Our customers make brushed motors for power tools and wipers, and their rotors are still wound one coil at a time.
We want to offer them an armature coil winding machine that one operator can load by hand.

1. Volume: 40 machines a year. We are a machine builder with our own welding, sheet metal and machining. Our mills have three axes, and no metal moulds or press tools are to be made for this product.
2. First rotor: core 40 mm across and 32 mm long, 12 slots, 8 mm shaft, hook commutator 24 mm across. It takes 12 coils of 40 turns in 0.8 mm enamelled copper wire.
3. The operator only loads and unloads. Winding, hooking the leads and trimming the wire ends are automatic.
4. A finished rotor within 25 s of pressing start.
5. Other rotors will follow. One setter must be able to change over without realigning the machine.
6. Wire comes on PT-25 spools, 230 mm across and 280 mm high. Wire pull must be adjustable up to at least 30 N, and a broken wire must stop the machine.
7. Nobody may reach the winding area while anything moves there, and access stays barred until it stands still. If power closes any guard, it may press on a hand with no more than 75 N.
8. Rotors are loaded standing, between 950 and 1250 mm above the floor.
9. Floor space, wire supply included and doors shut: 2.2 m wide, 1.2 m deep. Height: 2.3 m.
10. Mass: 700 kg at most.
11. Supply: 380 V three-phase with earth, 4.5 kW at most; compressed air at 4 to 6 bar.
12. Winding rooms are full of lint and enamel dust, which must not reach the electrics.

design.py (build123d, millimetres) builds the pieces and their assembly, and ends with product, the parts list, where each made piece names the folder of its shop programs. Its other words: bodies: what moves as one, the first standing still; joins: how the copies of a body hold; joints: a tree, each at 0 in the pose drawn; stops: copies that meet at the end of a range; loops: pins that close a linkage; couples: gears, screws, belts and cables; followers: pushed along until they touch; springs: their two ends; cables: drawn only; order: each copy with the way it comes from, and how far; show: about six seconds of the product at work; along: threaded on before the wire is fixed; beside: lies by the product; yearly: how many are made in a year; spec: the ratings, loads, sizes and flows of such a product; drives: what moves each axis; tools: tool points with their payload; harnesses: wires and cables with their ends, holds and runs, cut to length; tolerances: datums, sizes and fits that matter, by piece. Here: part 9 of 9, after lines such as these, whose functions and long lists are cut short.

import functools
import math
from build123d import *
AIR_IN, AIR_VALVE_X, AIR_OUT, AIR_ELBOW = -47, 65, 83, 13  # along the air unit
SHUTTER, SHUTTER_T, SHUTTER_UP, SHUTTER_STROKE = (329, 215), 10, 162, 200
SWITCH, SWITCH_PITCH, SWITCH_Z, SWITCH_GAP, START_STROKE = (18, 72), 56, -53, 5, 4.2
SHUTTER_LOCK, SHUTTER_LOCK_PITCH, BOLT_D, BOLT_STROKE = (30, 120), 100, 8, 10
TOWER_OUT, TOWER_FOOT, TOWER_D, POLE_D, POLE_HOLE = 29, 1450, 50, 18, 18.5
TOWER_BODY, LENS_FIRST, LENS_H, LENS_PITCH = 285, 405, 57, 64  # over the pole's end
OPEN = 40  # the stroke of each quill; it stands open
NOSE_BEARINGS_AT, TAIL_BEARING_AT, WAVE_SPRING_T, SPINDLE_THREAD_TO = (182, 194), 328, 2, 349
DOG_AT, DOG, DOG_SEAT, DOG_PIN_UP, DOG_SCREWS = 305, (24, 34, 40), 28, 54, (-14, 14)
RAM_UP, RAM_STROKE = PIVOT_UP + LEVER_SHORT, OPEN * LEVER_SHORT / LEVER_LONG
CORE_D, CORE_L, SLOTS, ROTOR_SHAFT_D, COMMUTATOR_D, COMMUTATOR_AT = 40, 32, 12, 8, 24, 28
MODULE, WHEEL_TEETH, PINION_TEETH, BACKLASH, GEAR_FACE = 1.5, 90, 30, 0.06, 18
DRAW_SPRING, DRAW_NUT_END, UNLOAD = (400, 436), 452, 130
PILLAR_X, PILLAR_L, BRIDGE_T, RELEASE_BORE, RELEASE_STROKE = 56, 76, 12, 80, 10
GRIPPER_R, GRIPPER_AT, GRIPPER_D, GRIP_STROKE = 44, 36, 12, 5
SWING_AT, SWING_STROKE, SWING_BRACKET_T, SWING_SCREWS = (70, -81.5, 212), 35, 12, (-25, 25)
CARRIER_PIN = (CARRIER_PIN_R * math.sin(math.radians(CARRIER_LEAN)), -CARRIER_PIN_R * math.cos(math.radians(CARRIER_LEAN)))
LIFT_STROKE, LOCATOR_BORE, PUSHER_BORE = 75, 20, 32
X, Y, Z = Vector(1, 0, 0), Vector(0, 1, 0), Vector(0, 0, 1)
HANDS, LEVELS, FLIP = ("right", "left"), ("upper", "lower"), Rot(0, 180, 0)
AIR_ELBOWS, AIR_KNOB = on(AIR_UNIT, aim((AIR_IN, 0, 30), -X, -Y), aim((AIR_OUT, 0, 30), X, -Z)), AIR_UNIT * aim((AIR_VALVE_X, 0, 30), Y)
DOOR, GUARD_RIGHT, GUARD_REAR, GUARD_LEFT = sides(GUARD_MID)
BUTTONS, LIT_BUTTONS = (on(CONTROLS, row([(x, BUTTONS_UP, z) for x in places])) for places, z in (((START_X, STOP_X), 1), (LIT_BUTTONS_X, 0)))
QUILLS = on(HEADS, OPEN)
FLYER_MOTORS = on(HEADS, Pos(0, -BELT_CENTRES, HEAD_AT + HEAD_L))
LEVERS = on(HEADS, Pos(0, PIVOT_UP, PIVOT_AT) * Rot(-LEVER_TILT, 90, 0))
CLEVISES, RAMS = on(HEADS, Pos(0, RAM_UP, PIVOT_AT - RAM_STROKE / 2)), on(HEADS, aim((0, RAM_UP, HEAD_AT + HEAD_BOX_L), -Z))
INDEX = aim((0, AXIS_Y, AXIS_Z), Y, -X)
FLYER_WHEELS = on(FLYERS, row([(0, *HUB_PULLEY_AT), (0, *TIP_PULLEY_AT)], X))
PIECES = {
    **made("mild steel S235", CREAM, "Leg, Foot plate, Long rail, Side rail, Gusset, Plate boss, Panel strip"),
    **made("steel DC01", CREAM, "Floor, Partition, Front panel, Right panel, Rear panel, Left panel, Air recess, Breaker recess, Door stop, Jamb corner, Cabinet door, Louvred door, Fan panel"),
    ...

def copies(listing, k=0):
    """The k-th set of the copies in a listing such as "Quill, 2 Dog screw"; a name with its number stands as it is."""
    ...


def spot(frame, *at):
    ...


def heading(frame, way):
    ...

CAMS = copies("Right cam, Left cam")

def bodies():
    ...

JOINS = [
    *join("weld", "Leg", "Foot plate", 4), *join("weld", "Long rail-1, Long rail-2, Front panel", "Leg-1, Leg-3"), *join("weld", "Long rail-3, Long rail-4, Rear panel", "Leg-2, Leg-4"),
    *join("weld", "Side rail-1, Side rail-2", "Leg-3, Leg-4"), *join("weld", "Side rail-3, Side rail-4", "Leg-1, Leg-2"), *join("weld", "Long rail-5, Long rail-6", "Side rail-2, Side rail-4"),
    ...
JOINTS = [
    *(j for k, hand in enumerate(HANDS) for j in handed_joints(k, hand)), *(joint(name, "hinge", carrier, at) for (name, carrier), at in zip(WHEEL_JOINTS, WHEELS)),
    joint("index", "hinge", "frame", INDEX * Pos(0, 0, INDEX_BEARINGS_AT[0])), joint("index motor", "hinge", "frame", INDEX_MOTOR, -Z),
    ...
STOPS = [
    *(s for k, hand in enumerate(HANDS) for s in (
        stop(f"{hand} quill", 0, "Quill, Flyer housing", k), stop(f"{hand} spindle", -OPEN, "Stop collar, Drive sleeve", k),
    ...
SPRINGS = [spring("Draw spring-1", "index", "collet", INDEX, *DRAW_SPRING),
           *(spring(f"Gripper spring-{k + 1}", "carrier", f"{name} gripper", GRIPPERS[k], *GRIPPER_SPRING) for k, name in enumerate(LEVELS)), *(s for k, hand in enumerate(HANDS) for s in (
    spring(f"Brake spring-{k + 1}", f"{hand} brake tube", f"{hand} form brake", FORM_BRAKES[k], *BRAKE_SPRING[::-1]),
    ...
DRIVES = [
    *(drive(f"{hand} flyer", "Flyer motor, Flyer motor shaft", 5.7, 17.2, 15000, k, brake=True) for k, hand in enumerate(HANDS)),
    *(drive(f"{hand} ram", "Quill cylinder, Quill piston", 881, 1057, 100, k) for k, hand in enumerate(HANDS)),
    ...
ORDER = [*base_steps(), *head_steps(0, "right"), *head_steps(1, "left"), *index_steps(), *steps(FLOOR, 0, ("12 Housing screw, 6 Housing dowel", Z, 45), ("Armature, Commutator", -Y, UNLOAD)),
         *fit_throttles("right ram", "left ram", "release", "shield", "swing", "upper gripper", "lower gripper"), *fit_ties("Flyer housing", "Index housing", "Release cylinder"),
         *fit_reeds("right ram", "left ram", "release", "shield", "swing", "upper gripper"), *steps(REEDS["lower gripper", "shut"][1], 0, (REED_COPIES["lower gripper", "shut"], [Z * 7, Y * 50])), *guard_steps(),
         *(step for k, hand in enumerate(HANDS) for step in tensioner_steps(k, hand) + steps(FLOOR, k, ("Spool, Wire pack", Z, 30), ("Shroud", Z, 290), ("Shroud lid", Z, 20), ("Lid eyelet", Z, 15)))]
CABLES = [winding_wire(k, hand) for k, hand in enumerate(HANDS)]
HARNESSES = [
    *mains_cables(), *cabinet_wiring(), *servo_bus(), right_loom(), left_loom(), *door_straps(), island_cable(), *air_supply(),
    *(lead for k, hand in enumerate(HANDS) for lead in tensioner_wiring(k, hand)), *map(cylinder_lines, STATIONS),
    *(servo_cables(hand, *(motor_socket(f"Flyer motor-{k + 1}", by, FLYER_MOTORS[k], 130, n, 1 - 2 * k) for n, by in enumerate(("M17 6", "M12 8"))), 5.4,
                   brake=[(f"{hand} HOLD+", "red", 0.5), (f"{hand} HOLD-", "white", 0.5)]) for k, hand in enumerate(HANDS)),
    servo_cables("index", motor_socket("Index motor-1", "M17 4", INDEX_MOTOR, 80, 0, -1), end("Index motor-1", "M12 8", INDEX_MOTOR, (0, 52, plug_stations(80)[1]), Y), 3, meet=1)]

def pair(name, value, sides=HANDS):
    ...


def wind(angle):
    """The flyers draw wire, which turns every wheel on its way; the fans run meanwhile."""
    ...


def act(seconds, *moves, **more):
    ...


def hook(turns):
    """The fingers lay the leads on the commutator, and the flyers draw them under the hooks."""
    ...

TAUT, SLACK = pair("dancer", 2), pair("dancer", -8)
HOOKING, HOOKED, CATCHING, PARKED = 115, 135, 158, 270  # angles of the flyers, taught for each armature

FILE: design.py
SHOW = [
    act(0.1, {"main switch": 50}), act(0.1, {"start": START_STROKE}), act(0.5, {"start": 0, "shutter": SHUTTER_STROKE}), act(0.1, {"shutter bolt": BOLT_STROKE}), act(0.35, {"swing": SWING_STROKE}, pair("ram", RAM_STROKE), TAUT),
    act(0.8, wind(1080 + HOOKING), steady=True), *hook(1080), act(0.1, {"shield": 0}), act(0.15, {"index": 360 / SLOTS}),  # the first pair of coils
    act(0.6, wind(1800 + HOOKING), steady=True), *hook(1800),
    act(0.1, wind(1800 + CATCHING), pair("gripper", GRIP_STROKE, LEVELS)), act(0.2, {"swing": 0}), act(0.1, pair("gripper", 0, LEVELS)),  # the leads are caught,
    act(0.15, wind(1800 + PARKED)), act(0.2, {"pusher": LIFT_STROKE}), act(0.2, {"swing": SWING_STROKE}), act(0.2, {"pusher": 0}), act(0.1, {"index": 3 * 360 / SLOTS}),  # nicked by the blades and torn off
    act(0.3, {"swing": 0, "shield": 0}, pair("ram", 0), SLACK), act(0.2, {"locator": LIFT_STROKE, "shutter bolt": 0}), act(0.35, {"shutter": 0, "release": RELEASE_STROKE}), act(0.25, {"armature": UNLOAD}), act(0.5, {"guard door": 110})]

product = {
    "name": "Double-flyer armature winding machine",
    "yearly": 40,
    "pieces": PIECES,
    "bodies": bodies(),
    "joins": JOINS,
    "joints": JOINTS,
    "stops": STOPS,
    "loops": [{"between": ["swing", "carrier"], "type": "slot", "at": spot(INDEX, *CARRIER_PIN, SWING_AT[2]), "axis": heading(INDEX, Z), "along": [0, 0, 1]}, *(loop for k, hand in enumerate(HANDS) for loop in (
        {"between": [f"{hand} lever", f"{hand} ram"], "type": "slot", "at": spot(CLEVISES[k]), "axis": heading(LEVERS[k], Z), "along": heading(LEVERS[k], Y)},
        {"between": [f"{hand} lever", f"{hand} quill"], "type": "slot", "at": spot(QUILLS[k], 0, DOG_PIN_UP, DOG_AT), "axis": heading(LEVERS[k], Z), "along": heading(LEVERS[k], Y)},
        {"between": [f"{hand} quill", f"{hand} spindle"], "at": spot(QUILLS[k], 0, 0, NOSE_BEARINGS_AT[1]), "axis": heading(QUILLS[k], Z)}))],
    "couples": [{"follows": "index motor", "drive": "index", "ratio": -WHEEL_TEETH / PINION_TEETH, "between": ["Index pinion-1", "Index wheel-1"]},
                *({"follows": f"{hand} motor", "drive": f"{hand} flyer", "between": copies("Motor pulley, Flyer pulley", k), "belt": f"Belt-{k + 1}"} for k, hand in enumerate(HANDS))],
    "followers": [{"joint": "collet", "between": ["Draw nut-1", "Release button-1"], "toward": -1}, *(
        {"joint": f"{hand} {name}", "between": copies(between, k), "toward": toward} for k, hand in enumerate(HANDS)
        for name, between, toward in (("damper", "Damper rod, Quill lever", 1), ("brake tube", "Brake cap, Liner", 1), ("form brake", "Brake pad, Form plate", -1),
                                      ("cam", f"{CAMS[k]}, Push pin", -1), ("lead guide", f"Cam pin, {CAMS[k]}", -1)))],
    "springs": SPRINGS,
    "drives": DRIVES,
    "tools": [{"on": "Collet-1", "at": spot(INDEX), "payload_kg": 1.5}],
    "cables": CABLES,
    "harnesses": HARNESSES,
    "order": ORDER,
    # Dowel holes are reamed through both pieces once these are aligned and screwed tight; a form and its plate then stay a pair.
    "tolerances": {"together": [["Flyer housing", "Table"], ["Index housing", "Table"], ["Winding form", "Form plate"]]},
    "beside": copies("2 Spool, 2 Shroud"),
    "show": SHOW,
    "spec": {"size": [None, None, TOWER_FOOT + LENS_FIRST + 2 * LENS_PITCH + LENS_H + 12], "grams": 570000,  # an estimate, with two part-used spools; the machine holds no oil
             "volts": 380, "watts": 4000,
             "flows": [{"of": "air", "bar": 6, "in": spot(AIR_ELBOWS[0], 20, 0, AIR_ELBOW), "out": spot(AIR_ELBOWS[1], 20, 0, AIR_ELBOW), "open": {"air valve": 0}, "shut": {"air valve": 90}, "bore": 5}],
             "mates": [["Motor plate-1", "servo 130 input", spot(FLYER_MOTORS[0]), heading(FLYER_MOTORS[0], -Z)], ["Index housing-1", "servo 80 input"], ["Mullion-1", "slot B8"], ["Control panel-1", "22 hole", spot(BUTTONS[1], 0, 0, -1), heading(DOOR, Z)]],
             "work": [{"drive": "right ram", "by": "fluid", "out": "right quill", "travel": OPEN, "newtons": 250, "rated": 881}],
             "loads": [{"on": "Flyer arm-1", "newtons": 40, "way": [0, 0, 1], "at": spot(FLYER_WHEELS[1])}, {"joint": "index", "newton_metres": 7}]}}
